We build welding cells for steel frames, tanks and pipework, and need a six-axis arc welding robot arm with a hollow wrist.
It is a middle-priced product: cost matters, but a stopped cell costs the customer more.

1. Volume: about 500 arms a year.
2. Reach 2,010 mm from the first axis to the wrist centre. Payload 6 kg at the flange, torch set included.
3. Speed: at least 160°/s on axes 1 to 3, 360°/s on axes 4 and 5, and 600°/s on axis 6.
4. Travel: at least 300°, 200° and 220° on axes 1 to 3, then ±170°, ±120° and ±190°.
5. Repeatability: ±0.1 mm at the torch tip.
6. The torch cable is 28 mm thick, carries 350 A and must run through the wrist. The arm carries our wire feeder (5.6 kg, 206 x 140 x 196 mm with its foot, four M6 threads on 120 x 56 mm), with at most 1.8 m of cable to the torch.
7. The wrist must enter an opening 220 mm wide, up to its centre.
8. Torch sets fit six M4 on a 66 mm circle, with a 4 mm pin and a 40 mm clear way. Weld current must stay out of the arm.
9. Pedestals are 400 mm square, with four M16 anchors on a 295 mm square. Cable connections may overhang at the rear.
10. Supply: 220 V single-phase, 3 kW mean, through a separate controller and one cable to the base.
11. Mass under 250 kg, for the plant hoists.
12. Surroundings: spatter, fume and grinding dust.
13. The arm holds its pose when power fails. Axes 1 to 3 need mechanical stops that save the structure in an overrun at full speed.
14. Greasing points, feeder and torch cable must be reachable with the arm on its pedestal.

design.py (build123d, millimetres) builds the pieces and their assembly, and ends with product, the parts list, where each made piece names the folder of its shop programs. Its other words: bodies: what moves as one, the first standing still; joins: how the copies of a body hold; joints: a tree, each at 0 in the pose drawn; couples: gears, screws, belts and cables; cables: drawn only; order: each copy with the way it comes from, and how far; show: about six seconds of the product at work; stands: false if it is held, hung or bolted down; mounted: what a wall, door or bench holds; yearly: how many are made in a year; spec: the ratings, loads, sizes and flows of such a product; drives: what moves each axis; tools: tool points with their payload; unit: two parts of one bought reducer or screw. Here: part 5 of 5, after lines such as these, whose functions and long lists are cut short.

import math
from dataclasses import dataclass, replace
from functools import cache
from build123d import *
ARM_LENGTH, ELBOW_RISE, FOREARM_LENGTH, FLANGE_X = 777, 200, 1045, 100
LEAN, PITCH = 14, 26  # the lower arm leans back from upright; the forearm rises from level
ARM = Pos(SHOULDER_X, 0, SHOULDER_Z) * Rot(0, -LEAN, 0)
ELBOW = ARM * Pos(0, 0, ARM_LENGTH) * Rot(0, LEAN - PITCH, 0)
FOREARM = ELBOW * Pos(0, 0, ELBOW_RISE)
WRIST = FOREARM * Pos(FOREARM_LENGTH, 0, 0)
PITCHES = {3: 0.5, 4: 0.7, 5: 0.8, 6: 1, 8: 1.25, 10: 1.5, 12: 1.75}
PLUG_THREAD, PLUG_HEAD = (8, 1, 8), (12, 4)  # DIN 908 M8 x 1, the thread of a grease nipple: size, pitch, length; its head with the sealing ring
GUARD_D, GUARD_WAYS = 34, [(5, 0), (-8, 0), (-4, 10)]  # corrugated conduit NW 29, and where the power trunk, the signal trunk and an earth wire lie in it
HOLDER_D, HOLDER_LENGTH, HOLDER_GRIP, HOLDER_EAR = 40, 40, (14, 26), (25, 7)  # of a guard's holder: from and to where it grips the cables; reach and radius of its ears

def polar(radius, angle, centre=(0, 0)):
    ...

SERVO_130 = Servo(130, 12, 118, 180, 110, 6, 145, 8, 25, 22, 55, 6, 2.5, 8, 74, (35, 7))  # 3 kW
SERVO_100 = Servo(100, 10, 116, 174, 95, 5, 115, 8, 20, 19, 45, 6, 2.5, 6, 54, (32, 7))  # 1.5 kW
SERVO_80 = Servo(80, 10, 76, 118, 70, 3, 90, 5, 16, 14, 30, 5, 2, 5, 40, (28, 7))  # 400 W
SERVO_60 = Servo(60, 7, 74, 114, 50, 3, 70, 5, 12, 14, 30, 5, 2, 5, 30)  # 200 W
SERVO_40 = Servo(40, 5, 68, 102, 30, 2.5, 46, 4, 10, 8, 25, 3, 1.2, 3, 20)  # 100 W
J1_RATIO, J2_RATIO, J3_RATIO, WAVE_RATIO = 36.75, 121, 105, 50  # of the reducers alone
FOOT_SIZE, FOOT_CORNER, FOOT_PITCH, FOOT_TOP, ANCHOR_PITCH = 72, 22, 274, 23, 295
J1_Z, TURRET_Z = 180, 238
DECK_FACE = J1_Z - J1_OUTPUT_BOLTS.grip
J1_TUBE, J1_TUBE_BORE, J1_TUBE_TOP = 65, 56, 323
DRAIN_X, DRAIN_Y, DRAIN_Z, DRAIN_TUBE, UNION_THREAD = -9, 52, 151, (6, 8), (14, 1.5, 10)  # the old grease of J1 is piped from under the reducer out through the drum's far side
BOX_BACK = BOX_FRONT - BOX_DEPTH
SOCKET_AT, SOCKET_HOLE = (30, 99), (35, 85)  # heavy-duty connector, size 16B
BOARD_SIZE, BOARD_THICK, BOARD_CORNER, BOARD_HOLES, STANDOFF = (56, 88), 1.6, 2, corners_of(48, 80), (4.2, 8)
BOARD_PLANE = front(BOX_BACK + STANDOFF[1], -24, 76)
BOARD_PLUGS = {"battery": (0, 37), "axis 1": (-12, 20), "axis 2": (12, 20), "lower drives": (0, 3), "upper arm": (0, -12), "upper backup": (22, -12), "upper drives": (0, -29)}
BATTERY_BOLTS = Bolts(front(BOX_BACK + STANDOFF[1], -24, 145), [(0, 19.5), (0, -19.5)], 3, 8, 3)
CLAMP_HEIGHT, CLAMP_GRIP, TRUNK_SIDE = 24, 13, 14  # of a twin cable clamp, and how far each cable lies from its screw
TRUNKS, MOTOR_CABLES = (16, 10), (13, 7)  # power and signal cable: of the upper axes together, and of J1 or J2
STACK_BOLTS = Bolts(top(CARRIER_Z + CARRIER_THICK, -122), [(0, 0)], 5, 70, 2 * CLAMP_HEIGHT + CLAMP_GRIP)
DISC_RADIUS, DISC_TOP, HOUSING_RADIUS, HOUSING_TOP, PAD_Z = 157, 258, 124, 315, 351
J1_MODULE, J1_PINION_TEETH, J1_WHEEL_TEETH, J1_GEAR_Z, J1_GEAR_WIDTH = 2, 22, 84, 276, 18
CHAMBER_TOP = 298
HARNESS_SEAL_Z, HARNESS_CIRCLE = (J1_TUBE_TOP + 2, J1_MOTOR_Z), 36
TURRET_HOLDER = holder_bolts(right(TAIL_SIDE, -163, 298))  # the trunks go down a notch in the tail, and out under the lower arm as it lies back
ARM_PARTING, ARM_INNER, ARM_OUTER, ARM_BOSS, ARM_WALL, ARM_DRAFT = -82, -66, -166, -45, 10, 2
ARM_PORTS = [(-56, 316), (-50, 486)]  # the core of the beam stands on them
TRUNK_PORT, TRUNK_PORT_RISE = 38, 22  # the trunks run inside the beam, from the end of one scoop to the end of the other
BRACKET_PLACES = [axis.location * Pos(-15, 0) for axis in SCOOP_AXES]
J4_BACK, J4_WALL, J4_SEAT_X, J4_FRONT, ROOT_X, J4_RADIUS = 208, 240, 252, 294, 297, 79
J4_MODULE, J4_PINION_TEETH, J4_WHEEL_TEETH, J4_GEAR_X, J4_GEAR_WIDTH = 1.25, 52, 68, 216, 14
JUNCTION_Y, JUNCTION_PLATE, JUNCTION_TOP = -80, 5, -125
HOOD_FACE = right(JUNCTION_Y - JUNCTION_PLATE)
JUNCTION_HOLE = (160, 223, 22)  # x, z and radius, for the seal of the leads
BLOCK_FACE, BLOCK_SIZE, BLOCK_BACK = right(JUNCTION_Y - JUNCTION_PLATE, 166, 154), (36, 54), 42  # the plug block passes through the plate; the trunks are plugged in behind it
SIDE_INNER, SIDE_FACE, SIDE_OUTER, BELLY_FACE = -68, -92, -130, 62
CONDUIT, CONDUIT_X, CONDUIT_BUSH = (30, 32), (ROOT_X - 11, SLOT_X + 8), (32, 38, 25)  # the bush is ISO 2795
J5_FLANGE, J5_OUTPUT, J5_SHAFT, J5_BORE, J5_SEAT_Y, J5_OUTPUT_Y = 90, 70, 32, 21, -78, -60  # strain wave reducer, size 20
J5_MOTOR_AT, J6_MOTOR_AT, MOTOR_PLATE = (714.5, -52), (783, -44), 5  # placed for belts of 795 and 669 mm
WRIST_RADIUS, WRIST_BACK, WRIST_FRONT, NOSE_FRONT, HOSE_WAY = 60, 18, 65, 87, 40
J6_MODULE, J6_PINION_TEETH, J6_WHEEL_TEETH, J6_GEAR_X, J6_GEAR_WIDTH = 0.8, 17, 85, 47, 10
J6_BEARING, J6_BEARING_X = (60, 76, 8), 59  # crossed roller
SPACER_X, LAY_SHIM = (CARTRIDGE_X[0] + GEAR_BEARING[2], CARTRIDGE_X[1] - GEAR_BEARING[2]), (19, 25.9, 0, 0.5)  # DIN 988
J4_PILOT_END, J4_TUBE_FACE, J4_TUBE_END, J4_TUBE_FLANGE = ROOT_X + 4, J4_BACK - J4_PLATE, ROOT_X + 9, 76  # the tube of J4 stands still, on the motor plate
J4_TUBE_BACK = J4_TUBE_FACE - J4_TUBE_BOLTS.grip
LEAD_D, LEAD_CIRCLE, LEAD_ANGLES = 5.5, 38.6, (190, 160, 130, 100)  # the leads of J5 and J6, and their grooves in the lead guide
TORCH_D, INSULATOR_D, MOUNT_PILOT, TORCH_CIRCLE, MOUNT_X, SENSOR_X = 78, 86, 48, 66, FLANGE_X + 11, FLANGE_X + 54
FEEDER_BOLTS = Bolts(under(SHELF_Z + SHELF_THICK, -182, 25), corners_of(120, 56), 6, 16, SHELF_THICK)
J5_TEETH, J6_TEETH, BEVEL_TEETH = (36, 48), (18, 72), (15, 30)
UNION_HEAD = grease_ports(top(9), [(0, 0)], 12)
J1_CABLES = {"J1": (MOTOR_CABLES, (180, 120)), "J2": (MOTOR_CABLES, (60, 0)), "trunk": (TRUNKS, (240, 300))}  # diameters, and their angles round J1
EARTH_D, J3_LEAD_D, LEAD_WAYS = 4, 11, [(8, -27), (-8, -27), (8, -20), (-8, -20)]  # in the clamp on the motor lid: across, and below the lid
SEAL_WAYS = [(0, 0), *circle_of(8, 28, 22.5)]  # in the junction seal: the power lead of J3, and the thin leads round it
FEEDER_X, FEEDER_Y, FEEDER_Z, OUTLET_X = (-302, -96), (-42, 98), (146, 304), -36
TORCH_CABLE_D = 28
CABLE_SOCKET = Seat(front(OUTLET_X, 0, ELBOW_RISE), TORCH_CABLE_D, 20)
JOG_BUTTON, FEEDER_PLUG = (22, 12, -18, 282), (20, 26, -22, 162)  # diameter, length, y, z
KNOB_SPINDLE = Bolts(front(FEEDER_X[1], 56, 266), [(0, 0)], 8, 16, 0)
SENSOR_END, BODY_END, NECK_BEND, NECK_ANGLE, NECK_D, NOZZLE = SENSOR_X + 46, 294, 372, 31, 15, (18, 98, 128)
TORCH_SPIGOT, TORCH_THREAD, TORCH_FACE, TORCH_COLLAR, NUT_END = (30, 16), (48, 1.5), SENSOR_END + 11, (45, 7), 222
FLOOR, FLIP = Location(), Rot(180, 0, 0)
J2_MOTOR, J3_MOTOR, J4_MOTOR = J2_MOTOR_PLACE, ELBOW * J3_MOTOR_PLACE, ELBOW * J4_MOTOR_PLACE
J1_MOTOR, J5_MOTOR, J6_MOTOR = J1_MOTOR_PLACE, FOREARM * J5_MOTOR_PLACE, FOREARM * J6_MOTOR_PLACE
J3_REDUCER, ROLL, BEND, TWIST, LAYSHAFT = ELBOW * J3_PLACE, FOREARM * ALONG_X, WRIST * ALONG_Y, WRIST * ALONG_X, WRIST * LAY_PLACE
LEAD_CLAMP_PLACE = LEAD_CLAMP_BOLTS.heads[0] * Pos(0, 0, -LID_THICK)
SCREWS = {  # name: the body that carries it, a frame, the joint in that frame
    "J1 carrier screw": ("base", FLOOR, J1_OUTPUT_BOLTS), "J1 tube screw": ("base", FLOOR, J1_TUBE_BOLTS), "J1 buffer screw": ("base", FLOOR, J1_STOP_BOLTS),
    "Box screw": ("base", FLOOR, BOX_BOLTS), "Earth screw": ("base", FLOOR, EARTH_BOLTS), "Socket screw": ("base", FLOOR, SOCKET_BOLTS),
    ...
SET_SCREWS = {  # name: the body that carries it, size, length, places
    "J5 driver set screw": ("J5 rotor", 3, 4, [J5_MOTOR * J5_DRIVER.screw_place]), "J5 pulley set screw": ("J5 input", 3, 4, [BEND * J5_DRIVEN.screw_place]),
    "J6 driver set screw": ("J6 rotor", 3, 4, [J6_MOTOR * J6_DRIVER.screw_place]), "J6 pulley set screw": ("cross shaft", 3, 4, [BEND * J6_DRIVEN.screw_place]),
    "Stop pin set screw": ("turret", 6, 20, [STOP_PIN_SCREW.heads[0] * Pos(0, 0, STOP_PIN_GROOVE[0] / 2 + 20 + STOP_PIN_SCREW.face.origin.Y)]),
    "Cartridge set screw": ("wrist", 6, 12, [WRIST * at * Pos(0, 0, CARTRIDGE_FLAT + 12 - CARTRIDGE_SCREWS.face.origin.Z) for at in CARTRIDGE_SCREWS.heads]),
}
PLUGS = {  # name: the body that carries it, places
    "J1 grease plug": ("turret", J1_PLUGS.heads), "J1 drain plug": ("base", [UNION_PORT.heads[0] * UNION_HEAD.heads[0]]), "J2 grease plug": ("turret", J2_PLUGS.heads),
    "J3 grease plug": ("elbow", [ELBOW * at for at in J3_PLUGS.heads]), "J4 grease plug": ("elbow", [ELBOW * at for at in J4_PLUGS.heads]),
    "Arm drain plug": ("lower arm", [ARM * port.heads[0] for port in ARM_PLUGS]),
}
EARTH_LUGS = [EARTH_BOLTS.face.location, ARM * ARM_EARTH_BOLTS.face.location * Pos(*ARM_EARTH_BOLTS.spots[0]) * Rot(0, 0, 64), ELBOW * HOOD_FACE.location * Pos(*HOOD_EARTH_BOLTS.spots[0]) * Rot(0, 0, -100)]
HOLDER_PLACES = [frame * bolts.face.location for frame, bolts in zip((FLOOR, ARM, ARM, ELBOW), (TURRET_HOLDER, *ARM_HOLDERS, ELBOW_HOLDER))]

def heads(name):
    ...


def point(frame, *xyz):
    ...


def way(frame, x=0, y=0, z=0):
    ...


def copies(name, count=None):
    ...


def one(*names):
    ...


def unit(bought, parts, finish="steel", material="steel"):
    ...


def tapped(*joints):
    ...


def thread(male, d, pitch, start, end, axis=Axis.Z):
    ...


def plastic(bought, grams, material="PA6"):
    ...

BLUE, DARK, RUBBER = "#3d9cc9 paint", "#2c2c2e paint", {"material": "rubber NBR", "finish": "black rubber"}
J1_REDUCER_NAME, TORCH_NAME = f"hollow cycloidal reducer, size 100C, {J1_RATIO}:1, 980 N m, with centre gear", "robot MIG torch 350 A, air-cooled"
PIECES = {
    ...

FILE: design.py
    "Conduit bush": {"bought": "oil-filled sintered bronze bush ISO 2795, {} x {} x {}".format(*CONDUIT_BUSH), "material": "sintered bronze", "finish": "brass", "grams": 55},
    "Guard holder": plastic("split flange holder for corrugated conduit NW 29, with strain relief insert", 32),
    "Drain elbow": {"bought": f"swivel elbow, M8 x 1 to push-in {DRAIN_TUBE[1]}", "material": "brass", "finish": "nickel", "grams": 30, **thread(True, *PLUG_THREAD[:2], 0, -PLUG_THREAD[2])},
    "Drain tube": plastic("polyamide grease tube {1} x {0}, cut to length".format(*DRAIN_TUBE), 2.3),
    "Drain union": {"bought": f"wall union M14 x 1.5 with thread sealant, push-in {DRAIN_TUBE[1]} to female M8 x 1", "material": "brass", "finish": "nickel", "grams": 32,
                    "threads": thread(True, *UNION_THREAD[:2], 0, -UNION_THREAD[2])["threads"] + UNION_HEAD.threads()},
    "Plug block": plastic("keyed feed-through plug block IP65, power 400 V 40 A and signal", 150),
    "Base socket": {"bought": "heavy-duty connector socket 16B, 400 V 40 A power and signal modules", "material": "aluminium", "finish": "grey paint", "grams": 320},
    "Battery pack": plastic("encoder backup battery 3.6 V: two ER14505 lithium cells, each with diode and fuse, in a holder", 55, "ABS"),
    "Earth lug": {"bought": "ring terminal M5, 4 mm2, earth", "material": "copper", "finish": "tin", "grams": 2},
    **unit("four-roll wire feeder 24 V 80 W, with gas valve and control socket", {"Wire feeder": (5500, tapped(FEEDER_BOLTS, KNOB_SPINDLE)),
           "Feeder pressure knob": (90, {"finish": "#a9a565 plastic", "material": "PA6", **thread(True, 8, PITCHES[8], 0, -KNOB_SPINDLE.length)})}, DARK, "aluminium"),
    "Shock sensor": {"bought": "torch shock sensor with two 24 V opening contacts", "material": "aluminium", "finish": "aluminium", "grams": 520,
                     **thread(True, *TORCH_THREAD, TORCH_FACE, SENSOR_END)},
    **unit(TORCH_NAME, {"Torch body": (420, {"finish": "black plastic"}), "Torch nut": (90, {"finish": "black plastic", **thread(False, *TORCH_THREAD, SENSOR_END + 2.5, TORCH_FACE + 4)}),
           "Torch neck": (110, {"finish": "black plastic"}), "Gas nozzle": (120,), "Nozzle tip": (30, {"finish": "blackened steel"})}, "brass", "brass"),
}


def stationary(size, k=1):
    return [f"{size} motor {part}-{k}" for part in ("housing", "stator", "brake", "encoder", "oil seal") if f"{size} motor {part}" in PIECES]


def motor(size, k=1):
    return stationary(size, k) + [f"{size} motor rotor-{k}"]


def case_of(axis):
    return one(f"{axis} reducer case", f"{axis} reducer oil seal") + copies(f"{axis} main bearing", 2)


def carrier_of(axis):
    return one(f"{axis} reducer carrier") + copies(f"{axis} cycloid disc", 2) + copies(f"{axis} crankshaft", 3)


def rings(kind, *numbers):
    return [f"Gear bearing {kind} ring-{k}" for k in numbers]


def earth(k):
    return [f"Earth lug-{k}", f"Earth washer-{k}"]


BODIES = {
    "base": one("Base", "J1 guard tube", "J1 buffer", "Connector box", "Base socket", "Battery pack", "Encoder board", "Earth lug", "Earth washer", "Cable carrier", "J1 tube O-ring", "J1 carrier O-ring", "J1 lower gear bearing")
    + copies("Standoff", 6) + copies("Clinch nut", 4) + copies("Carrier spacer", 2) + copies("Motor cable clamp", 2) + carrier_of("J1")
    + one("Harness clamp", "J1 dowel", "Base gasket", "Base cover", "Box gasket", "Drain elbow", "Drain tube", "Drain union"),
    "turret": one("Turret", "Centre bearing outer ring", "J1 tube seal", "J1 case O-ring", "J2 case O-ring", "Breather", "Harness seal", "J1 stop pin", "Guard holder") + copies("3 kW motor O-ring", 2)
    + case_of("J1") + case_of("J2") + stationary("3 kW") + stationary("3 kW", 2),
    "J1 centre gear": one("J1 centre gear", "Centre bearing inner ring"),
    "J1 rotor": one("3 kW motor rotor", "J1 pinion", "J1 pinion washer"),
    "J2 rotor": ["3 kW motor rotor-2", "J2 input gear-1"],
    "lower arm": one("Lower arm", "J2 carrier O-ring", "J3 carrier O-ring") + copies("Arm buffer", 2) + copies("Arm grommet", 2) + copies("Guard bracket", 2) + ["Guard holder-2", "Guard holder-3"] + carrier_of("J2") + carrier_of("J3")
    + copies("Arm dowel", 2) + copies("J2 output washer", 12) + copies("J3 output washer", 8) + earth(2),
    "elbow": one("Elbow housing", "J3 case O-ring", "1.5 kW motor O-ring", "J4 circular spline", "J4 crossed roller bearing", "J4 motor plate", "J4 guard tube", "Junction plate", "Junction grommet",
                 "Plug block", "Elbow cover", "Feeder shelf", "Wire feeder", "Feeder pressure knob", "J4 case O-ring", "J4 plate O-ring", "400 W motor O-ring")
    + one("Elbow gasket", "Torch conduit", "Lead guide", "J4 tube O-ring") + copies("Conduit washer", 2) + ["Guard holder-4"] + earth(3) + copies("J4 dowel", 2) + case_of("J3") + stationary("1.5 kW") + stationary("400 W"),
    "J3 rotor": one("1.5 kW motor rotor", "J3 input gear"),
    "J4 input": one("J4 wave generator", "J4 wheel"),
    "J4 rotor": one("400 W motor rotor", "J4 pinion", "J4 pinion washer"),

    "forearm": one("Forearm", "J4 flexspline", "J4 bearing outer ring", "J4 tube seal", "Belt cover", "Motor lid", "J5 motor plate", "J6 motor plate", "J5 belt", "J6 belt", "J5 circular spline", "J5 crossed roller bearing")
    + one("Lead clamp", "Forearm dowel", "Conduit bush", "Belt cover gasket", "Lid gasket") + copies("Plate washer", 6) + stationary("200 W") + stationary("100 W"),
    "J5 input": one("J5 wave generator", "J5 driven pulley", "Sleeve seal"),
    "J5 rotor": one("200 W motor rotor", "J5 driver pulley"),
    "J6 rotor": one("100 W motor rotor", "J6 driver pulley"),
    "wrist": one("Wrist body", "J5 flexspline", "Cross shaft sleeve", "Ring gear seal", "J6 bearing outer ring", "Wrist nose", "Flange seal", "J5 output O-ring", "Nose O-ring", "Hose bush")
    + one("Wrist dowel", "Wrist end cap", "Layshaft cartridge", "Cartridge shim", "Wrist bearing outer ring") + copies("J5 output washer", 6) + rings("outer", 1, 2, 3),
    "cross shaft": one("Cross shaft", "J6 driven pulley", "Bevel pinion", "Spring pin", "Key", "Wrist bearing inner ring") + rings("inner", 1),
    "layshaft": one("J6 pinion shaft", "Bevel wheel", "Bevel wheel washer", "Bearing spacer") + ["Key-2"] + rings("inner", 2, 3),
    "flange": one("Tool flange", "J6 ring gear", "J6 bearing inner ring", "Insulating disc", "Torch mount", "Shock sensor", "Torch body", "Torch neck", "Gas nozzle", "Nozzle tip")
    + copies("Tool dowel", 2) + one("Sensor dowel", "Torch dowel", "Torch nut") + copies("Insulating bush", 6),
}
for screw_name, (body_name, *_) in {**SCREWS, **SET_SCREWS, **PLUGS}.items():
    BODIES[body_name] += copies(screw_name)

UP, DOWN, LEFT, RIGHT, FORWARD, BEHIND = [0, 0, 1], [0, 0, -1], [0, 1, 0], [0, -1, 0], [1, 0, 0], [-1, 0, 0]
AHEAD, ASTERN, ABOVE = way(FOREARM, x=1), way(FOREARM, x=-1), way(FOREARM, z=1)


def hinge(name, on, moves, frame, axis, travel=None):
    return {"name": name, "type": "hinge", "on": on, "moves": moves, "at": point(frame), "axis": axis, **({"range": travel} if travel else {})}


def drive(joint, size, k, torque, ratio, efficiency, speed, peak, **more):
    return {"joint": joint, "by": [f"{size} motor stator-{k}", f"{size} motor rotor-{k}"], "rated": round(torque * ratio * efficiency, 1), "peak": peak, "speed": speed, "brake": True, **more}


def put(names, source=None, travel=0):
    names = [names + "-1" * (names[0] != "@")] if isinstance(names, str) else names
    return {"put": names, **({"from": source, "travel": travel} if source else {})}


def fasten(name, travel=120):
    return put(copies(name), way(heads(name)[0], z=1), travel)


def group(name, *steps):
    return {"group": name, "steps": list(steps)}


def bearing(k, source):
    return put(rings("inner", k) + rings("outer", k), source, 80)


def bond(k, name):
    source = way(heads(name)[0], z=1)
    return *[put([copy], source, 60) for copy in earth(k)], fasten(name)


def laid_in(name, how):
    return {"put": [name], "in_place": how}


ORDER = [
    group("centre gear", put("J1 centre gear"), put(one("Centre bearing inner ring", "Centre bearing outer ring"), UP, 30)),  # the gear comes loose with its reducer
    group("J1 reducer", put(carrier_of("J1") + case_of("J1") + one("J1 lower gear bearing")), put("J1 dowel", DOWN, 30), put("J1 case O-ring", UP, 100), put("J1 carrier O-ring", DOWN, 30)),
    group("turret", put("Turret"), put("J1 tube seal", DOWN, 140), put("@centre gear", DOWN, 130),  # built upside down
          put("@J1 reducer", DOWN, 130), fasten("J1 case screw"), put("J1 stop pin", DOWN, 60), fasten("Stop pin set screw", 60)),
    put("Base"), put("@turret", UP, 100), fasten("J1 carrier screw", 220),
    group("drain", put("Drain elbow"), put("Drain tube", LEFT, 30)), put("@drain", DOWN, 220), put("Drain union", LEFT, 40), fasten("J1 drain plug", 30),
    put("J1 tube O-ring", DOWN, 200), put("J1 guard tube", DOWN, 380), fasten("J1 tube screw", 200), put("Harness seal", UP, 240),
    put("Base gasket", DOWN, 30), put("Base cover", DOWN, 30), fasten("Base cover screw"), put("J1 buffer", BEHIND, 60), fasten("J1 buffer screw"),
    group("J1 motor", put(motor("3 kW")), put("3 kW motor O-ring", DOWN, 80), put("J1 pinion", DOWN, 80), put("J1 pinion washer", DOWN, 40), fasten("J1 pinion screw")),
    put("@J1 motor", UP, 300), fasten("J1 motor screw", 260), fasten("J1 grease plug", 250),
    group("J2 reducer", put(carrier_of("J2") + case_of("J2")), put("Arm dowel", RIGHT, 30), put("J2 case O-ring", LEFT, 80), put("J2 carrier O-ring", RIGHT, 30)),
    put("@J2 reducer", RIGHT, 260), fasten("J2 case screw", 220),
    group("J2 motor", put(motor("3 kW", 2)), put(["3 kW motor O-ring-2"], RIGHT, 80), put("J2 input gear", RIGHT, 80), fasten("J2 input screw")),
    fasten("J2 grease plug", 200), put("@J2 motor", LEFT, 260), fasten("J2 motor screw", 240), put("Breather", UP, 60),
    group("lower arm", put("Lower arm"), put(copies("Arm buffer", 2), LEFT, 60), fasten("Arm buffer screw"), put(copies("Arm grommet", 2), LEFT, 60),
          *bond(2, "Arm earth screw"), fasten("Arm drain plug")),
    put("@lower arm", RIGHT, 220), put(copies("J2 output washer", 12), RIGHT, 120), fasten("J2 output screw", 180),
    group("J3 reducer", put(carrier_of("J3") + case_of("J3")), put(["Arm dowel-2"], RIGHT, 30), put("J3 case O-ring", LEFT, 80), put("J3 carrier O-ring", RIGHT, 30)),
    group("J3 motor", put(motor("1.5 kW")), put("1.5 kW motor O-ring", RIGHT, 80), put("J3 input gear", RIGHT, 80), fasten("J3 input screw")),
    group("elbow", put("Elbow housing"), put(copies("J4 dowel", 2), ASTERN, 60), put("@J3 reducer", RIGHT, 140), fasten("J3 case screw"), fasten("J3 grease plug"), put("@J3 motor", LEFT, 180), fasten("J3 motor screw", 240)),
    put("@elbow", LEFT, 400), put(copies("J3 output washer", 8), RIGHT, 120), fasten("J3 output screw", 180),
    put(copies("Guard bracket", 2), RIGHT, 100), fasten("Lower bracket screw"), fasten("Upper bracket screw"),
    group("J4 reducer", put(one("J4 circular spline", "J4 crossed roller bearing", "J4 bearing outer ring", "J4 flexspline", "J4 wave generator")), put("J4 case O-ring", ASTERN, 60), put("J4 tube seal", AHEAD, 30)),
    group("forearm", put("Forearm"), put("Conduit bush", ASTERN, 330), put("Forearm dowel", ASTERN, 30), put("@J4 reducer", ASTERN, 60), fasten("J4 output screw")),
    put("@forearm", AHEAD, 200), fasten("J4 case screw", 200), put("J4 wheel", ASTERN, 200), fasten("J4 wheel screw", 200),
    group("J4 plate", put("J4 motor plate"), put("J4 plate O-ring", AHEAD, 30), put("400 W motor O-ring", ASTERN, 30), fasten("J4 grease plug", 40)),
    put("@J4 plate", ASTERN, 420), fasten("J4 plate screw", 200), put("J4 tube O-ring", ASTERN, 30), put("J4 guard tube", ASTERN, 140), fasten("J4 tube screw"),
    group("conduit", put("Lead guide"), put("Torch conduit", AHEAD, 40)), put("@conduit", ASTERN, 500), put(copies("Conduit washer", 2), ASTERN, 60), fasten("Conduit screw"),
    group("J4 motor", put(motor("400 W")), put("J4 pinion", AHEAD, 60), put("J4 pinion washer", AHEAD, 30), fasten("J4 pinion screw")),
    put("@J4 motor", ASTERN, 420), fasten("J4 motor screw", 200),
    group("cross shaft", put("Cross shaft"), bearing(1, LEFT), put("Bevel pinion", LEFT, 40), put("Spring pin", way(BEND, x=1), 30), put("Cross shaft sleeve", RIGHT, 90),
          put(one("Wrist bearing inner ring", "Wrist bearing outer ring"), RIGHT, 40), put("Key", way(BEND, x=1), 20)),
    group("J5 reducer", put(one("J5 circular spline", "J5 crossed roller bearing", "J5 flexspline", "J5 wave generator")), put("@cross shaft", LEFT, 90), fasten("Sleeve screw", 40), put("Sleeve seal", RIGHT, 40),
          put("J5 output O-ring", LEFT, 30), put("J5 driven pulley", RIGHT, 50), fasten("J5 pulley set screw", 50), put("J6 driven pulley", RIGHT, 40), fasten("J6 pulley set screw", 60)),
    put("@J5 reducer", RIGHT, 160), fasten("J5 case screw"),
    group("layshaft", put("Layshaft cartridge"), bearing(3, AHEAD), put("Bearing spacer", ASTERN, 40), bearing(2, ASTERN), put("J6 pinion shaft", AHEAD, 60), put(["Key-2"], way(LAYSHAFT, x=1), 20),
          put("Bevel wheel", ASTERN, 40), put("Bevel wheel washer", ASTERN, 20), fasten("Bevel wheel screw", 30)),
    group("nose", put("Wrist nose"), put("Nose O-ring", ASTERN, 30), put(one("J6 bearing inner ring", "J6 bearing outer ring"), ASTERN, 40), put("Flange seal", AHEAD, 30), put("Tool flange", AHEAD, 50),
          put("J6 ring gear", ASTERN, 40), fasten("Flange screw")),
    group("wrist", put("Wrist body"), put("Hose bush", AHEAD, 70), put("Ring gear seal", AHEAD, 50), put("Cartridge shim", ASTERN, 110), put("@layshaft", ASTERN, 120), put("Wrist end cap", ASTERN, 30),
          put("@nose", AHEAD, 50), fasten("Nose screw"), fasten("Cartridge set screw", 70), put("Wrist dowel", RIGHT, 30)),
    put("@wrist", LEFT, 320), put(copies("J5 output washer", 6), LEFT, 200), fasten("J5 output screw", 200),
    group("J5 motor", put(motor("200 W")), put("J5 motor plate", RIGHT, 60), fasten("J5 motor screw", 160), put("J5 driver pulley", RIGHT, 50), fasten("J5 driver set screw", 60)),
    group("J6 motor", put(motor("100 W")), put("J6 motor plate", RIGHT, 60), fasten("J6 motor screw", 160), put("J6 driver pulley", RIGHT, 50), fasten("J6 driver set screw", 60)),
    put("@J5 motor", RIGHT, 220), put("@J6 motor", RIGHT, 220),
    laid_in("J5 belt-1", "wound"), laid_in("J6 belt-1", "wound"),  # each is an endless loop, laid over its pulleys while its motor plate is slack
    put(copies("Plate washer", 6), RIGHT, 60), fasten("J5 plate screw"), fasten("J6 plate screw"), put("Belt cover gasket", RIGHT, 100), put("Belt cover", RIGHT, 100), fasten("Belt cover screw"),
    group("lid", put("Motor lid"), put("Lead clamp", RIGHT, 30), fasten("Lead clamp screw", 30)), put("Lid gasket", LEFT, 100), put("@lid", LEFT, 200), fasten("Lid screw", 200),
    group("junction", put("Junction plate"), put("Junction grommet", RIGHT, 30), put("Plug block", RIGHT, 80), fasten("Plug block screw"), *bond(3, "Elbow earth screw")),
    put("@junction", RIGHT, 120), fasten("Junction plate screw"), put("Elbow gasket", RIGHT, 60), put("Elbow cover", RIGHT, 120), fasten("Elbow cover screw"),
    *[step for k, end in enumerate(("Turret", "Lower", "Upper", "Elbow")) for step in (put([f"Guard holder-{k + 1}"], way(HOLDER_PLACES[k], z=1), 120), fasten(f"{end} holder screw"))],
    put("Feeder shelf", ABOVE, 260), fasten("Shelf screw", 220),
    group("feeder", put("Wire feeder"), put("Feeder pressure knob", AHEAD, 30)), put("@feeder", ASTERN, 300), fasten("Feeder screw"),
    put("Tool dowel", AHEAD, 40), put("Insulating disc", AHEAD, 40), put(["Tool dowel-2"], AHEAD, 40), put("Torch mount", AHEAD, 40), put(copies("Insulating bush", 6), AHEAD, 40),
    fasten("Torch mount screw"), put("Sensor dowel", AHEAD, 30), put("Shock sensor", AHEAD, 40), fasten("Sensor screw"),
    put("Torch dowel", AHEAD, 30), put(one("Torch body", "Torch nut", "Torch neck", "Gas nozzle", "Nozzle tip"), AHEAD, 40),
    group("box", put("Connector box"), put(copies("Standoff", 6), BEHIND, 30), put(copies("Clinch nut", 4), FORWARD, 100), put("Base socket", BEHIND, 50), fasten("Socket screw"),
          put("Encoder board", FORWARD, 100), fasten("Board screw"), put("Battery pack", FORWARD, 100), fasten("Battery screw"),
          put(copies("Carrier spacer", 2), FORWARD, 100), put("Cable carrier", FORWARD, 100), fasten("Cable carrier screw", 50),
          put("Harness clamp", UP, 80), put("Motor cable clamp", UP, 80), put(["Motor cable clamp-2"], UP, 80), fasten("Clamp stack screw")),
    *bond(1, "Earth screw"), put("Box gasket", BEHIND, 60), put("@box", BEHIND, 160), fasten("Box screw", 160),
]


def via(body, frame, *stations):
    """Stations of a cable on one body: a point and the way it runs there."""
    return [[body, point(frame, *at), way(frame, *Vector(toward).normalized())] for at, toward in stations]


def plug(body, frame, m, k):
    at, toward = m.sockets[k]
    return via(body, frame, (at, -Vector(toward)))


def cable(d, *stretches, finish="black rubber"):
    return {"d": d, "finish": finish, "through": [station for stretch in stretches for station in stretch]}


X, Y, Z, POWER, SIGNAL = Vector(1, 0, 0), Vector(0, 1, 0), Vector(0, 0, 1), 0, 1
PINS_X, PLUGS_X = BOX_BACK + 18, BOARD_PLANE.origin.X + BOARD_THICK + 6


def board_plug(name, toward=X):
    return via("base", FLOOR, ((PLUGS_X, *list(BOARD_PLANE.from_local_coords(BOARD_PLUGS[name]))[1:]), toward))


def socket_pin(y, z):
    return via("base", FLOOR, ((PINS_X, SOCKET_AT[0] + y, SOCKET_AT[1] + z), X))


def up_j1(name, k):
    """Through its clamp on the carrier, in a loop round the base that lets the box be drawn out, and up the guard tube, where the cable twists."""
    side, level, (u, v) = 1 - 2 * k, ["trunk", "J1", "J2"].index(name), polar(HARNESS_CIRCLE / 2, J1_CABLES[name][1][k])
    clamp, low = STACK_BOLTS.face.from_local_coords((0, side * TRUNK_SIDE, CLAMP_HEIGHT * (level + 0.5))), 40 + 16 * level
    rise = (43 + 1.6 * u, side * 11 + 0.7 * v, low + 8 + 10 * level)
    stations = (clamp - 10 * X, X), (clamp + 10 * X, X), ((52, side * 128, low), X), ((112, side * 70, low), -side * Y), (rise, 0.5 * Z - X), ((u, v, DECK_FACE - 8), Z)
    return via("base", FLOOR, *[(tuple(at), toward) for at, toward in stations]) + via("turret", FLOOR, ((u, v, J1_TUBE_TOP), Z), ((u, v, PAD_Z + 6), Z))


EARTH, GUARD = 2, None
BOWS = [  # two stations of each loop, one on each side of its joint
    [("turret", FLOOR, Plane((26, -291, 320), (0.1, 0.9, 0.4), (0.9, -0.3, 0.45))), ("lower arm", ARM, Plane((-16, -200, 75), (-1, 0.16, -0.24), (0.05, 0.9, 0.4)))],
    [("lower arm", ARM, Plane((-27, -198, ARM_LENGTH - 67), (-1, -0.1, 0.2), (0.15, -0.9, 0.3))), ("elbow", ELBOW, Plane((147, -242, 55), (0.7, -0.6, 0.4), (0.55, 0.8, 0.25)))]]


def in_guard(k):
    return (0, 0) if k is GUARD else GUARD_WAYS[k]


def held(n, k):
    """Cable k in holder n, counted from the turret. It enters the first and the third from behind."""
    sense, heights = (-1 if n % 2 else 1), HOLDER_GRIP[1:] if k is GUARD else HOLDER_GRIP
    u, v = in_guard(k)
    return via(("turret", "lower arm", "lower arm", "elbow")[n], HOLDER_PLACES[n], *[((u, v, w), sense * Z) for w in heights[::sense]])


def loop(n, k):
    """A free bow on the outer side of J2 (n = 0) or J3 (n = 1), from holder to holder."""
    bow = [station for body, frame, at in BOWS[n] for station in via(body, frame * at.location, ((*in_guard(k), 0), Z))]
    return held(2 * n, k) + bow + held(2 * n + 1, k)


def through_port(n, k):
    (u, v), sense = in_guard(k), 1 if n else -1
    return via("lower arm", ARM * BRACKET_PLACES[n], ((-44, sense * u, TRUNK_PORT_RISE + v), sense * X))


def into_block(k):
    u, v = in_guard(k)
    return via("elbow", ELBOW * BLOCK_FACE.location, ((u, -BLOCK_SIZE[1] / 2, v - 38), Y))


def trunk(k):
    """From the harness seal down the tail's notch, round J2, through the beam of the lower arm, and round J3 to the plug block."""
    u, (x, y, z) = in_guard(k)[0], TURRET_HOLDER.face.origin
    arch = via("turret", FLOOR, ((-82, -36, 424 - 1.3 * u), -X), ((x + u, y + 40, z + 54), -Z))
    beam = via("lower arm", ARM, ((-62 - u, -116, 400), Z))
    return arch + loop(0, k) + through_port(0, k) + beam + through_port(1, k) + loop(1, k) + into_block(k)


def from_block(k):
    """Out of the plug block and through way k of the junction grommet."""
    (u, v), (x, z, _) = SEAL_WAYS[k], JUNCTION_HOLE
    return via("elbow", ELBOW * BLOCK_FACE.location, ((u, BLOCK_SIZE[1] / 2 - 8, 23 + 0.3 * v if k else 27), Y)) + via("elbow", ELBOW * HOOD_FACE.location, ((x + u, z + v, -2), (0.1 if k else 0.3) * Y - Z))


LEAD_BOW = [(390, 44, -40, 0), (455, 46, 40, 1.5), (520, 46, 115, 0.3)]  # x, radius, turn from the lead's groove, and its slope round the conduit


def to_wrist(k, place):
    """In a groove of the lead guide through the guard tube of J4, and in a slack bow, which J4 winds round the conduit, to its place in the lead clamp."""
    angle, bend = LEAD_ANGLES[place], 22
    groove, grommet_way = Vector(0, *polar(LEAD_CIRCLE / 2, angle)), Vector(0, JUNCTION_Y, JUNCTION_HOLE[1] + SEAL_WAYS[k][1] - ELBOW_RISE)
    toward, (_, y, z) = (groove - grommet_way).normalized(), groove
    still = via("elbow", FOREARM, (tuple(groove - bend * toward + (J4_TUBE_BACK - 2 - bend) * X), toward), *[((x, y, z), X) for x in (J4_TUBE_BACK - 2, J4_TUBE_END + 14)])
    along = via("forearm", FOREARM, *[((x, *polar(radius, angle + turn)), X + slope * Vector(0, *polar(1, angle + turn + 90))) for x, radius, turn, slope in LEAD_BOW])
    return from_block(k) + still + along + via("forearm", FOREARM * LEAD_CLAMP_PLACE, *[((u, *LEAD_WAYS[place]), X) for u in (-8, 8)])


def back_to_j5(side):
    x, z = J5_MOTOR_AT
    return via("forearm", FOREARM, ((x + 25, 37, z + side * 27), X - 0.2 * side * Z), ((x + 41, 37, z + side * 5), -side * Z - 0.15 * X - 0.3 * Y))


def past_j5_motor(z):
    return via("forearm", FOREARM, ((722, 42, z), X))


def in_elbow(*stations):
    return via("elbow", ELBOW, *stations)


def earth_wire(*stretches):
    return cable(EARTH_D, *stretches, finish="green plastic")


def lug_barrel(body, k, toward=-X):
    return via(body, EARTH_LUGS[k], ((22, 0, 2.6), toward))


# The torch cable is a torsion cable: it turns freely in its conduit, and its 1.4 m take up the twist of J4 and J6. Its arch is the slack that J5 takes up; it leans to the open side
TORCH_CABLE = cable(TORCH_CABLE_D, via("elbow", FOREARM, ((OUTLET_X - CABLE_SOCKET.depth, 0, 0), X), ((CONDUIT_X[1], 0, 0), X)),
                    via("forearm", FOREARM, ((716, 36, 50), 0.45 * X + 0.62 * Y + 0.6 * Z), ((842, 142, 114), X), ((962, 63, 50), 0.25 * X - 0.76 * Y - 0.6 * Z)),
                    via("wrist", WRIST, ((WRIST_BACK + 12, 0, 0), X)), via("flange", WRIST, ((SENSOR_X + 6, 0, 0), X)))
# The drives share one DC link, whose capacitors and braking axes carry the short peaks.
# Motor rail, 3 x 0 to 220 V from one drive each: J1 and J2 15 A (38 A peak, 2.5 mm2; 0.64 N m/A, so 172 V of back EMF at the 4,440 rpm of J1),
# J3 8 A (24 A peak, 1.5 mm2), J4 2.6 A (8 A), J5 1.6 A (5 A), J6 1 A (3 A), each 0.5 mm2; the thin leads have ETFE cores.
# Brake rail, 24 V 3.5 A: each drive's brake output frees its motor's brake through two cores of that motor's power cable.
# Encoder rails, 5 V 0.15 A each: from each drive's feedback input, with its RS-485 pair, on two cores of its own through the encoder board, which adds the 3.6 V backup of the battery pack.
# J1 and J2 get the backup at their own plugs; J3 to J6 get it on one more pair of the signal trunk, which leaves the jacket at the carrier's clamp for the board's two-pole plug.
# The longest rail, to the wrist, loses 0.19 V: 4 m of 24 AWG, 5 m of 0.5 mm2 from the cabinet, and ten contacts.
# J1 and J2 have a power and an encoder cable each; J3 to J6 share the two trunk cables as far as the plug block in the elbow cover. The trunks are torsion cables, gripped on both sides of each joint;
# their loops at J2 and J3 run in corrugated guards, and twist about 90 degrees each way.
# The shock sensor's two opening contacts reach the stop circuit through the torch cable, the feeder lead and two screened pairs of the power trunk.
# Wire, gas and weld current (350 A) come from the welding source in a dress pack of its own, clamped to the turret's side pad, the arm's bosses and the shelf, which ends on the feeder's back.
# Its control cable brings the source's own speed-controlled drive of the feeder's motor (24 V 3.5 A, with tacho) and its output for the gas valve (24 V 0.3 A).
# The stop buttons, the gate switch and the shock sensor open the stop circuit, which cuts the drives' torque, drops all brakes and stops arc and wire.
# Each power cable has an earth core, which bonds its motor and the link that carries it; base, lower arm and junction plate have a wire and lug each,
CABLES = [
    cable(MOTOR_CABLES[POWER], socket_pin(8, 14), up_j1("J1", POWER), via("turret", FLOOR, ((-62, -10, 414), 0.5 * Z - X)), plug("turret", J1_MOTOR, SERVO_130, POWER)),
    cable(MOTOR_CABLES[SIGNAL], board_plug("axis 1"), up_j1("J1", SIGNAL), via("turret", FLOOR, ((-14, 6, 460), Z - 0.2 * Y), ((-58, -4, 505), -X)), plug("turret", J1_MOTOR, SERVO_130, SIGNAL)),
    cable(MOTOR_CABLES[POWER], socket_pin(8, 34), up_j1("J2", POWER), via("turret", FLOOR, ((16, 18, 440), Z + 0.2 * X), ((52, 70, 512), Y + 0.6 * X)), plug("turret", J2_MOTOR, SERVO_130, POWER)),
    cable(MOTOR_CABLES[SIGNAL], board_plug("axis 2"), up_j1("J2", SIGNAL), via("turret", FLOOR, ((28, 4, 460), Z + 0.2 * X), ((72, 110, 545), Y + 0.3 * X)), plug("turret", J2_MOTOR, SERVO_130, SIGNAL)),
    cable(TRUNKS[POWER], socket_pin(0, -8), up_j1("trunk", POWER), trunk(POWER)),
    cable(TRUNKS[SIGNAL], board_plug("upper arm"), up_j1("trunk", SIGNAL), trunk(SIGNAL)),
    cable(7, socket_pin(-8, -30), via("base", FLOOR, ((-212, 0, 67), -Y - 0.3 * Z)), board_plug("upper drives", -X)),
    cable(5, socket_pin(-8, 2), via("base", FLOOR, ((-204, -1, 92), -Y - 0.3 * Z)), board_plug("lower drives", -X)),
    *[cable(1.8, via("base", BATTERY_BOLTS.face.location, ((u, -7.6, 17.2), Z)), via("base", BOARD_PLANE.location, ((u, 50, 28), -Y), ((u, BOARD_PLUGS["battery"][1], 7.6), -Z)), finish=colour)
      for u, colour in ((-1.25, "red plastic"), (1.25, "black plastic"))],
    earth_wire(socket_pin(10, -36), via("base", FLOOR, ((-140, 36, 80), X), ((-124, 35, 65), -Z), ((-140, 34, 50), -X), ((-174, 37, 62), -X), ((-188, 40, 44), 0.3 * X - 0.15 * Y - Z)), lug_barrel("base", 0)),
    earth_wire(lug_barrel("lower arm", 1, X + 0.2 * Z), via("lower arm", ARM, ((-62, -51, 502), 0.1 * X + 0.2 * Y - Z), ((ARM_PORTS[1][0], ARM_INNER, ARM_PORTS[1][1]), -Y), ((-56, -132, 540), Z)), through_port(1, EARTH), loop(1, EARTH), into_block(EARTH)),
    earth_wire(via("elbow", ELBOW * BLOCK_FACE.location, ((BLOCK_SIZE[0] / 2, 12, 16), X)), lug_barrel("elbow", 2)),
    *[cable(GUARD_D, loop(n, GUARD), finish="black plastic") for n in (0, 1)],
    cable(J3_LEAD_D, from_block(0), in_elbow(((138, -19, 184), 0.7 * Y - Z), ((110, 62, 116), Y - X - Z)), plug("elbow", J3_MOTOR, SERVO_100, POWER)),
    cable(LEAD_D, from_block(6), in_elbow(((161, -27, 191), 0.3 * X + 0.6 * Y - Z), ((92, 127, 101), 1.3 * Y - X - Z)), plug("elbow", J3_MOTOR, SERVO_100, SIGNAL)),
    cable(LEAD_D, from_block(4), in_elbow(((108, 3, 228), 0.2 * Y - X - 0.1 * Z)), plug("elbow", J4_MOTOR, SERVO_80, POWER)),
    cable(LEAD_D, from_block(3), in_elbow(((89, 32, 230), 0.4 * Y - X)), plug("elbow", J4_MOTOR, SERVO_80, SIGNAL)),
    cable(LEAD_D, from_block(5), in_elbow(((115, -28, 213), -X - 0.1 * Z), ((FEEDER_X[1] + FEEDER_PLUG[1], *FEEDER_PLUG[2:]), -X))),
    cable(LEAD_D, to_wrist(7, 0), back_to_j5(-1), plug("forearm", J5_MOTOR, SERVO_60, POWER)),
    cable(LEAD_D, to_wrist(8, 1), back_to_j5(1), plug("forearm", J5_MOTOR, SERVO_60, SIGNAL)),
    cable(LEAD_D, to_wrist(1, 2), past_j5_motor(-58), plug("forearm", J6_MOTOR, SERVO_40, POWER)),
    cable(LEAD_D, to_wrist(2, 3), past_j5_motor(-42), plug("forearm", J6_MOTOR, SERVO_40, SIGNAL)),
    TORCH_CABLE,
    cable(3, board_plug("upper backup"), via("base", FLOOR, ((-212, -4, 74), X - 0.15 * Y)), up_j1("trunk", SIGNAL), trunk(SIGNAL)),  # from the clamp on, inside the signal trunk's jacket
]

APPROACH = (-33, 6, 34, 42, 88, -180)
SEAM = [
    (-33, 10, 46, 44, 83, -180), (-23, 0, 49, 40, 66, -135), (-14, 9, 37, 24, 63, -90), (-13, 22, 24, 16, 67, -45), (-16, 33, 14, 10, 74, 0),
    (-21, 38, 11, 8, 84, 45), (-28, 37, 16, 14, 93, 90), (-33, 27, 30, 29, 94, 135), (-33, 10, 46, 44, 83, 180)]


def pose(angles, seconds, **more):
    return {"move": {f"J{k + 1}": angle for k, angle in enumerate(angles)}, "seconds": seconds, **more}


J1_GEARING, J4_GEARING = J1_WHEEL_TEETH / J1_PINION_TEETH, J4_WHEEL_TEETH / J4_PINION_TEETH
J6_SPUR, J6_BEVEL = J6_WHEEL_TEETH / J6_PINION_TEETH, BEVEL_TEETH[1] / BEVEL_TEETH[0]
product = {
    "name": "Six-axis arc welding robot arm",
    "yearly": 500,
    "pieces": PIECES,
    "bodies": BODIES,
    "joins": [[a, b, "press"] for a, b in [  # each pressed bearing ring has a light fit, k5 or N7, and a shoulder that carries its end load
        *[(fastener, "Connector box-1") for fastener in copies("Standoff", 6) + copies("Clinch nut", 4)], *[(pin, "Elbow housing-1") for pin in copies("J4 dowel", 2)],
        one("J1 tube seal", "Turret"), one("J4 tube seal", "J4 flexspline"), one("Ring gear seal", "Wrist body"), one("Flange seal", "Wrist nose"),
        one("Centre bearing inner ring", "J1 centre gear"), one("Spring pin", "Cross shaft"), one("Spring pin", "Bevel pinion"),
        one("J6 bearing inner ring", "J6 ring gear"), one("J6 bearing inner ring", "Tool flange"),
        *zip(rings("outer", 1, 2, 3) + one("Wrist bearing outer ring"), one("Cross shaft sleeve", "Layshaft cartridge", "Layshaft cartridge", "Cross shaft sleeve")),
        one("J1 dowel", "J1 reducer carrier"), *zip(copies("Arm dowel", 2), one("J2 reducer carrier", "J3 reducer carrier")), one("Forearm dowel", "Forearm"), one("Wrist dowel", "Wrist body"), one("Sensor dowel", "Torch mount"),
        one("Sleeve seal", "J5 wave generator"), one("Wrist end cap", "Wrist body"), one("Conduit bush", "Forearm"), one("Torch dowel", "Shock sensor"), one("Junction grommet", "Junction plate")]]
    + [[*one(*pair), "clamp"] for pair in (("Harness seal", "Turret"), ("Drain elbow", "Drain tube"), ("Drain union", "Drain tube"))]
    + [[*one(*pair), "glue"] for pair in (("Torch conduit", "Lead guide"), ("Centre bearing outer ring", "Turret"))],
    "joints": [
        hinge("J1", "base", "turret", Pos(0, 0, TURRET_Z), UP, [-170, 170]),
        hinge("J2", "turret", "lower arm", ARM, LEFT, [LEAN - 77, LEAN + 160]),
        hinge("J3", "lower arm", "elbow", ELBOW, LEFT, [PITCH - LEAN - 175, PITCH - LEAN + 81]),  # further down, the rolled belt cover would meet the shoulder; with J2 far forward, the controller narrows it
        hinge("J4", "elbow", "forearm", FOREARM * Pos(ROOT_X, 0, 0), AHEAD, [-190, 190]),
        hinge("J5", "forearm", "wrist", WRIST * Pos(0, SIDE_INNER, 0), LEFT, [-140, 140]),
        hinge("J6", "wrist", "flange", WRIST * Pos(J6_BEARING_X, 0, 0), AHEAD, [-220, 220]),
        hinge("J1 centre gear", "turret", "J1 centre gear", Pos(0, 0, CHAMBER_TOP), UP), hinge("J1 rotor", "turret", "J1 rotor", J1_MOTOR, UP),
        hinge("J2 rotor", "turret", "J2 rotor", J2_MOTOR, LEFT), hinge("J3 rotor", "elbow", "J3 rotor", J3_MOTOR, LEFT),
        hinge("J4 input", "elbow", "J4 input", FOREARM * Pos(J4_SEAT_X, 0, 0), AHEAD), hinge("J4 rotor", "elbow", "J4 rotor", J4_MOTOR, AHEAD),
        hinge("J5 input", "forearm", "J5 input", WRIST * Pos(0, J5_SEAT_Y, 0), LEFT), hinge("J5 rotor", "forearm", "J5 rotor", J5_MOTOR, LEFT),
        hinge("layshaft", "wrist", "layshaft", LAYSHAFT * Pos(0, 0, SPACER_X[0]), AHEAD), hinge("cross shaft", "wrist", "cross shaft", WRIST * Pos(0, J5_SEAT_Y, 0), LEFT),
        hinge("J6 rotor", "forearm", "J6 rotor", J6_MOTOR, LEFT)],
    "couples": [  # the cross shaft turns with J5 too, and the J6 motor makes up for it; here it follows J6 alone
        {"follows": "J1 centre gear", "drive": "J1", "ratio": -J1_RATIO, "between": one("J1 centre gear", "J1 crankshaft"), "unit": True},
        {"follows": "J1 rotor", "drive": "J1 centre gear", "ratio": -J1_GEARING, "between": one("J1 pinion", "J1 centre gear")},
        {"follows": "J2 rotor", "drive": "J2", "ratio": J2_RATIO, "between": one("J2 input gear", "J2 crankshaft"), "unit": True},
        {"follows": "J3 rotor", "drive": "J3", "ratio": -J3_RATIO, "between": one("J3 input gear", "J3 crankshaft"), "unit": True},
        {"follows": "J4 input", "drive": "J4", "ratio": -WAVE_RATIO, "between": one("J4 wave generator", "J4 flexspline"), "unit": True},
        {"follows": "J4 rotor", "drive": "J4 input", "ratio": -J4_GEARING, "between": one("J4 pinion", "J4 wheel")},
        {"follows": "J5 input", "drive": "J5", "ratio": -WAVE_RATIO, "between": one("J5 wave generator", "J5 flexspline"), "unit": True},
        {"follows": "J5 rotor", "drive": "J5 input", "between": one("J5 driver pulley", "J5 driven pulley"), "belt": "J5 belt-1"},
        {"follows": "layshaft", "drive": "J6", "ratio": -J6_SPUR, "between": one("J6 pinion shaft", "J6 ring gear")},
        {"follows": "cross shaft", "drive": "layshaft", "ratio": J6_BEVEL, "between": one("Bevel pinion", "Bevel wheel")},
        {"follows": "J6 rotor", "drive": "cross shaft", "between": one("J6 driver pulley", "J6 driven pulley"), "belt": "J6 belt-1"}],
    "drives": [  # rated: motor torque, ratio and efficiency; peak: what the gearing bears or the motor gives, whichever is less
        drive("J1", "3 kW", 1, 9.55, J1_RATIO * J1_GEARING, 0.72, 190, 2450), drive("J2", "3 kW", 2, 9.55, J2_RATIO, 0.85, 180, 2500),
        drive("J3", "1.5 kW", 1, 4.9, J3_RATIO, 0.8, 210, 1029), drive("J4", "400 W", 1, 1.27, WAVE_RATIO * J4_GEARING, 0.7, 420, 170),
        drive("J5", "200 W", 1, 0.64, WAVE_RATIO * J5_TEETH[1] / J5_TEETH[0], 0.7, 420, 70),
        drive("J6", "100 W", 1, 0.32, J6_SPUR * J6_BEVEL * J6_TEETH[1] / J6_TEETH[0], 0.85, 700, 22, **{"with": "J5"})],
    "tools": [{"on": "Tool flange-1", "at": point(WRIST, FLANGE_X, 0, 0), "payload_kg": 6}],
    "cables": CABLES,
    "order": ORDER,
    "show": [pose(APPROACH, 1.3), pose(SEAM[0], 0.4), *[pose(angles, 0.4, steady=True) for angles in SEAM[1:]], pose((0,) * 6, 1.3)],
    "stands": False,
    "mounted": ["Base-1"],
    "spec": {"grams": 200000, "volts": 220, "watts": 3000,
             "mates": [["Base-1", f"holes {ANCHOR_PITCH}"], ["Tool flange-1", f"PCD {TORCH_CIRCLE}"]]},
}
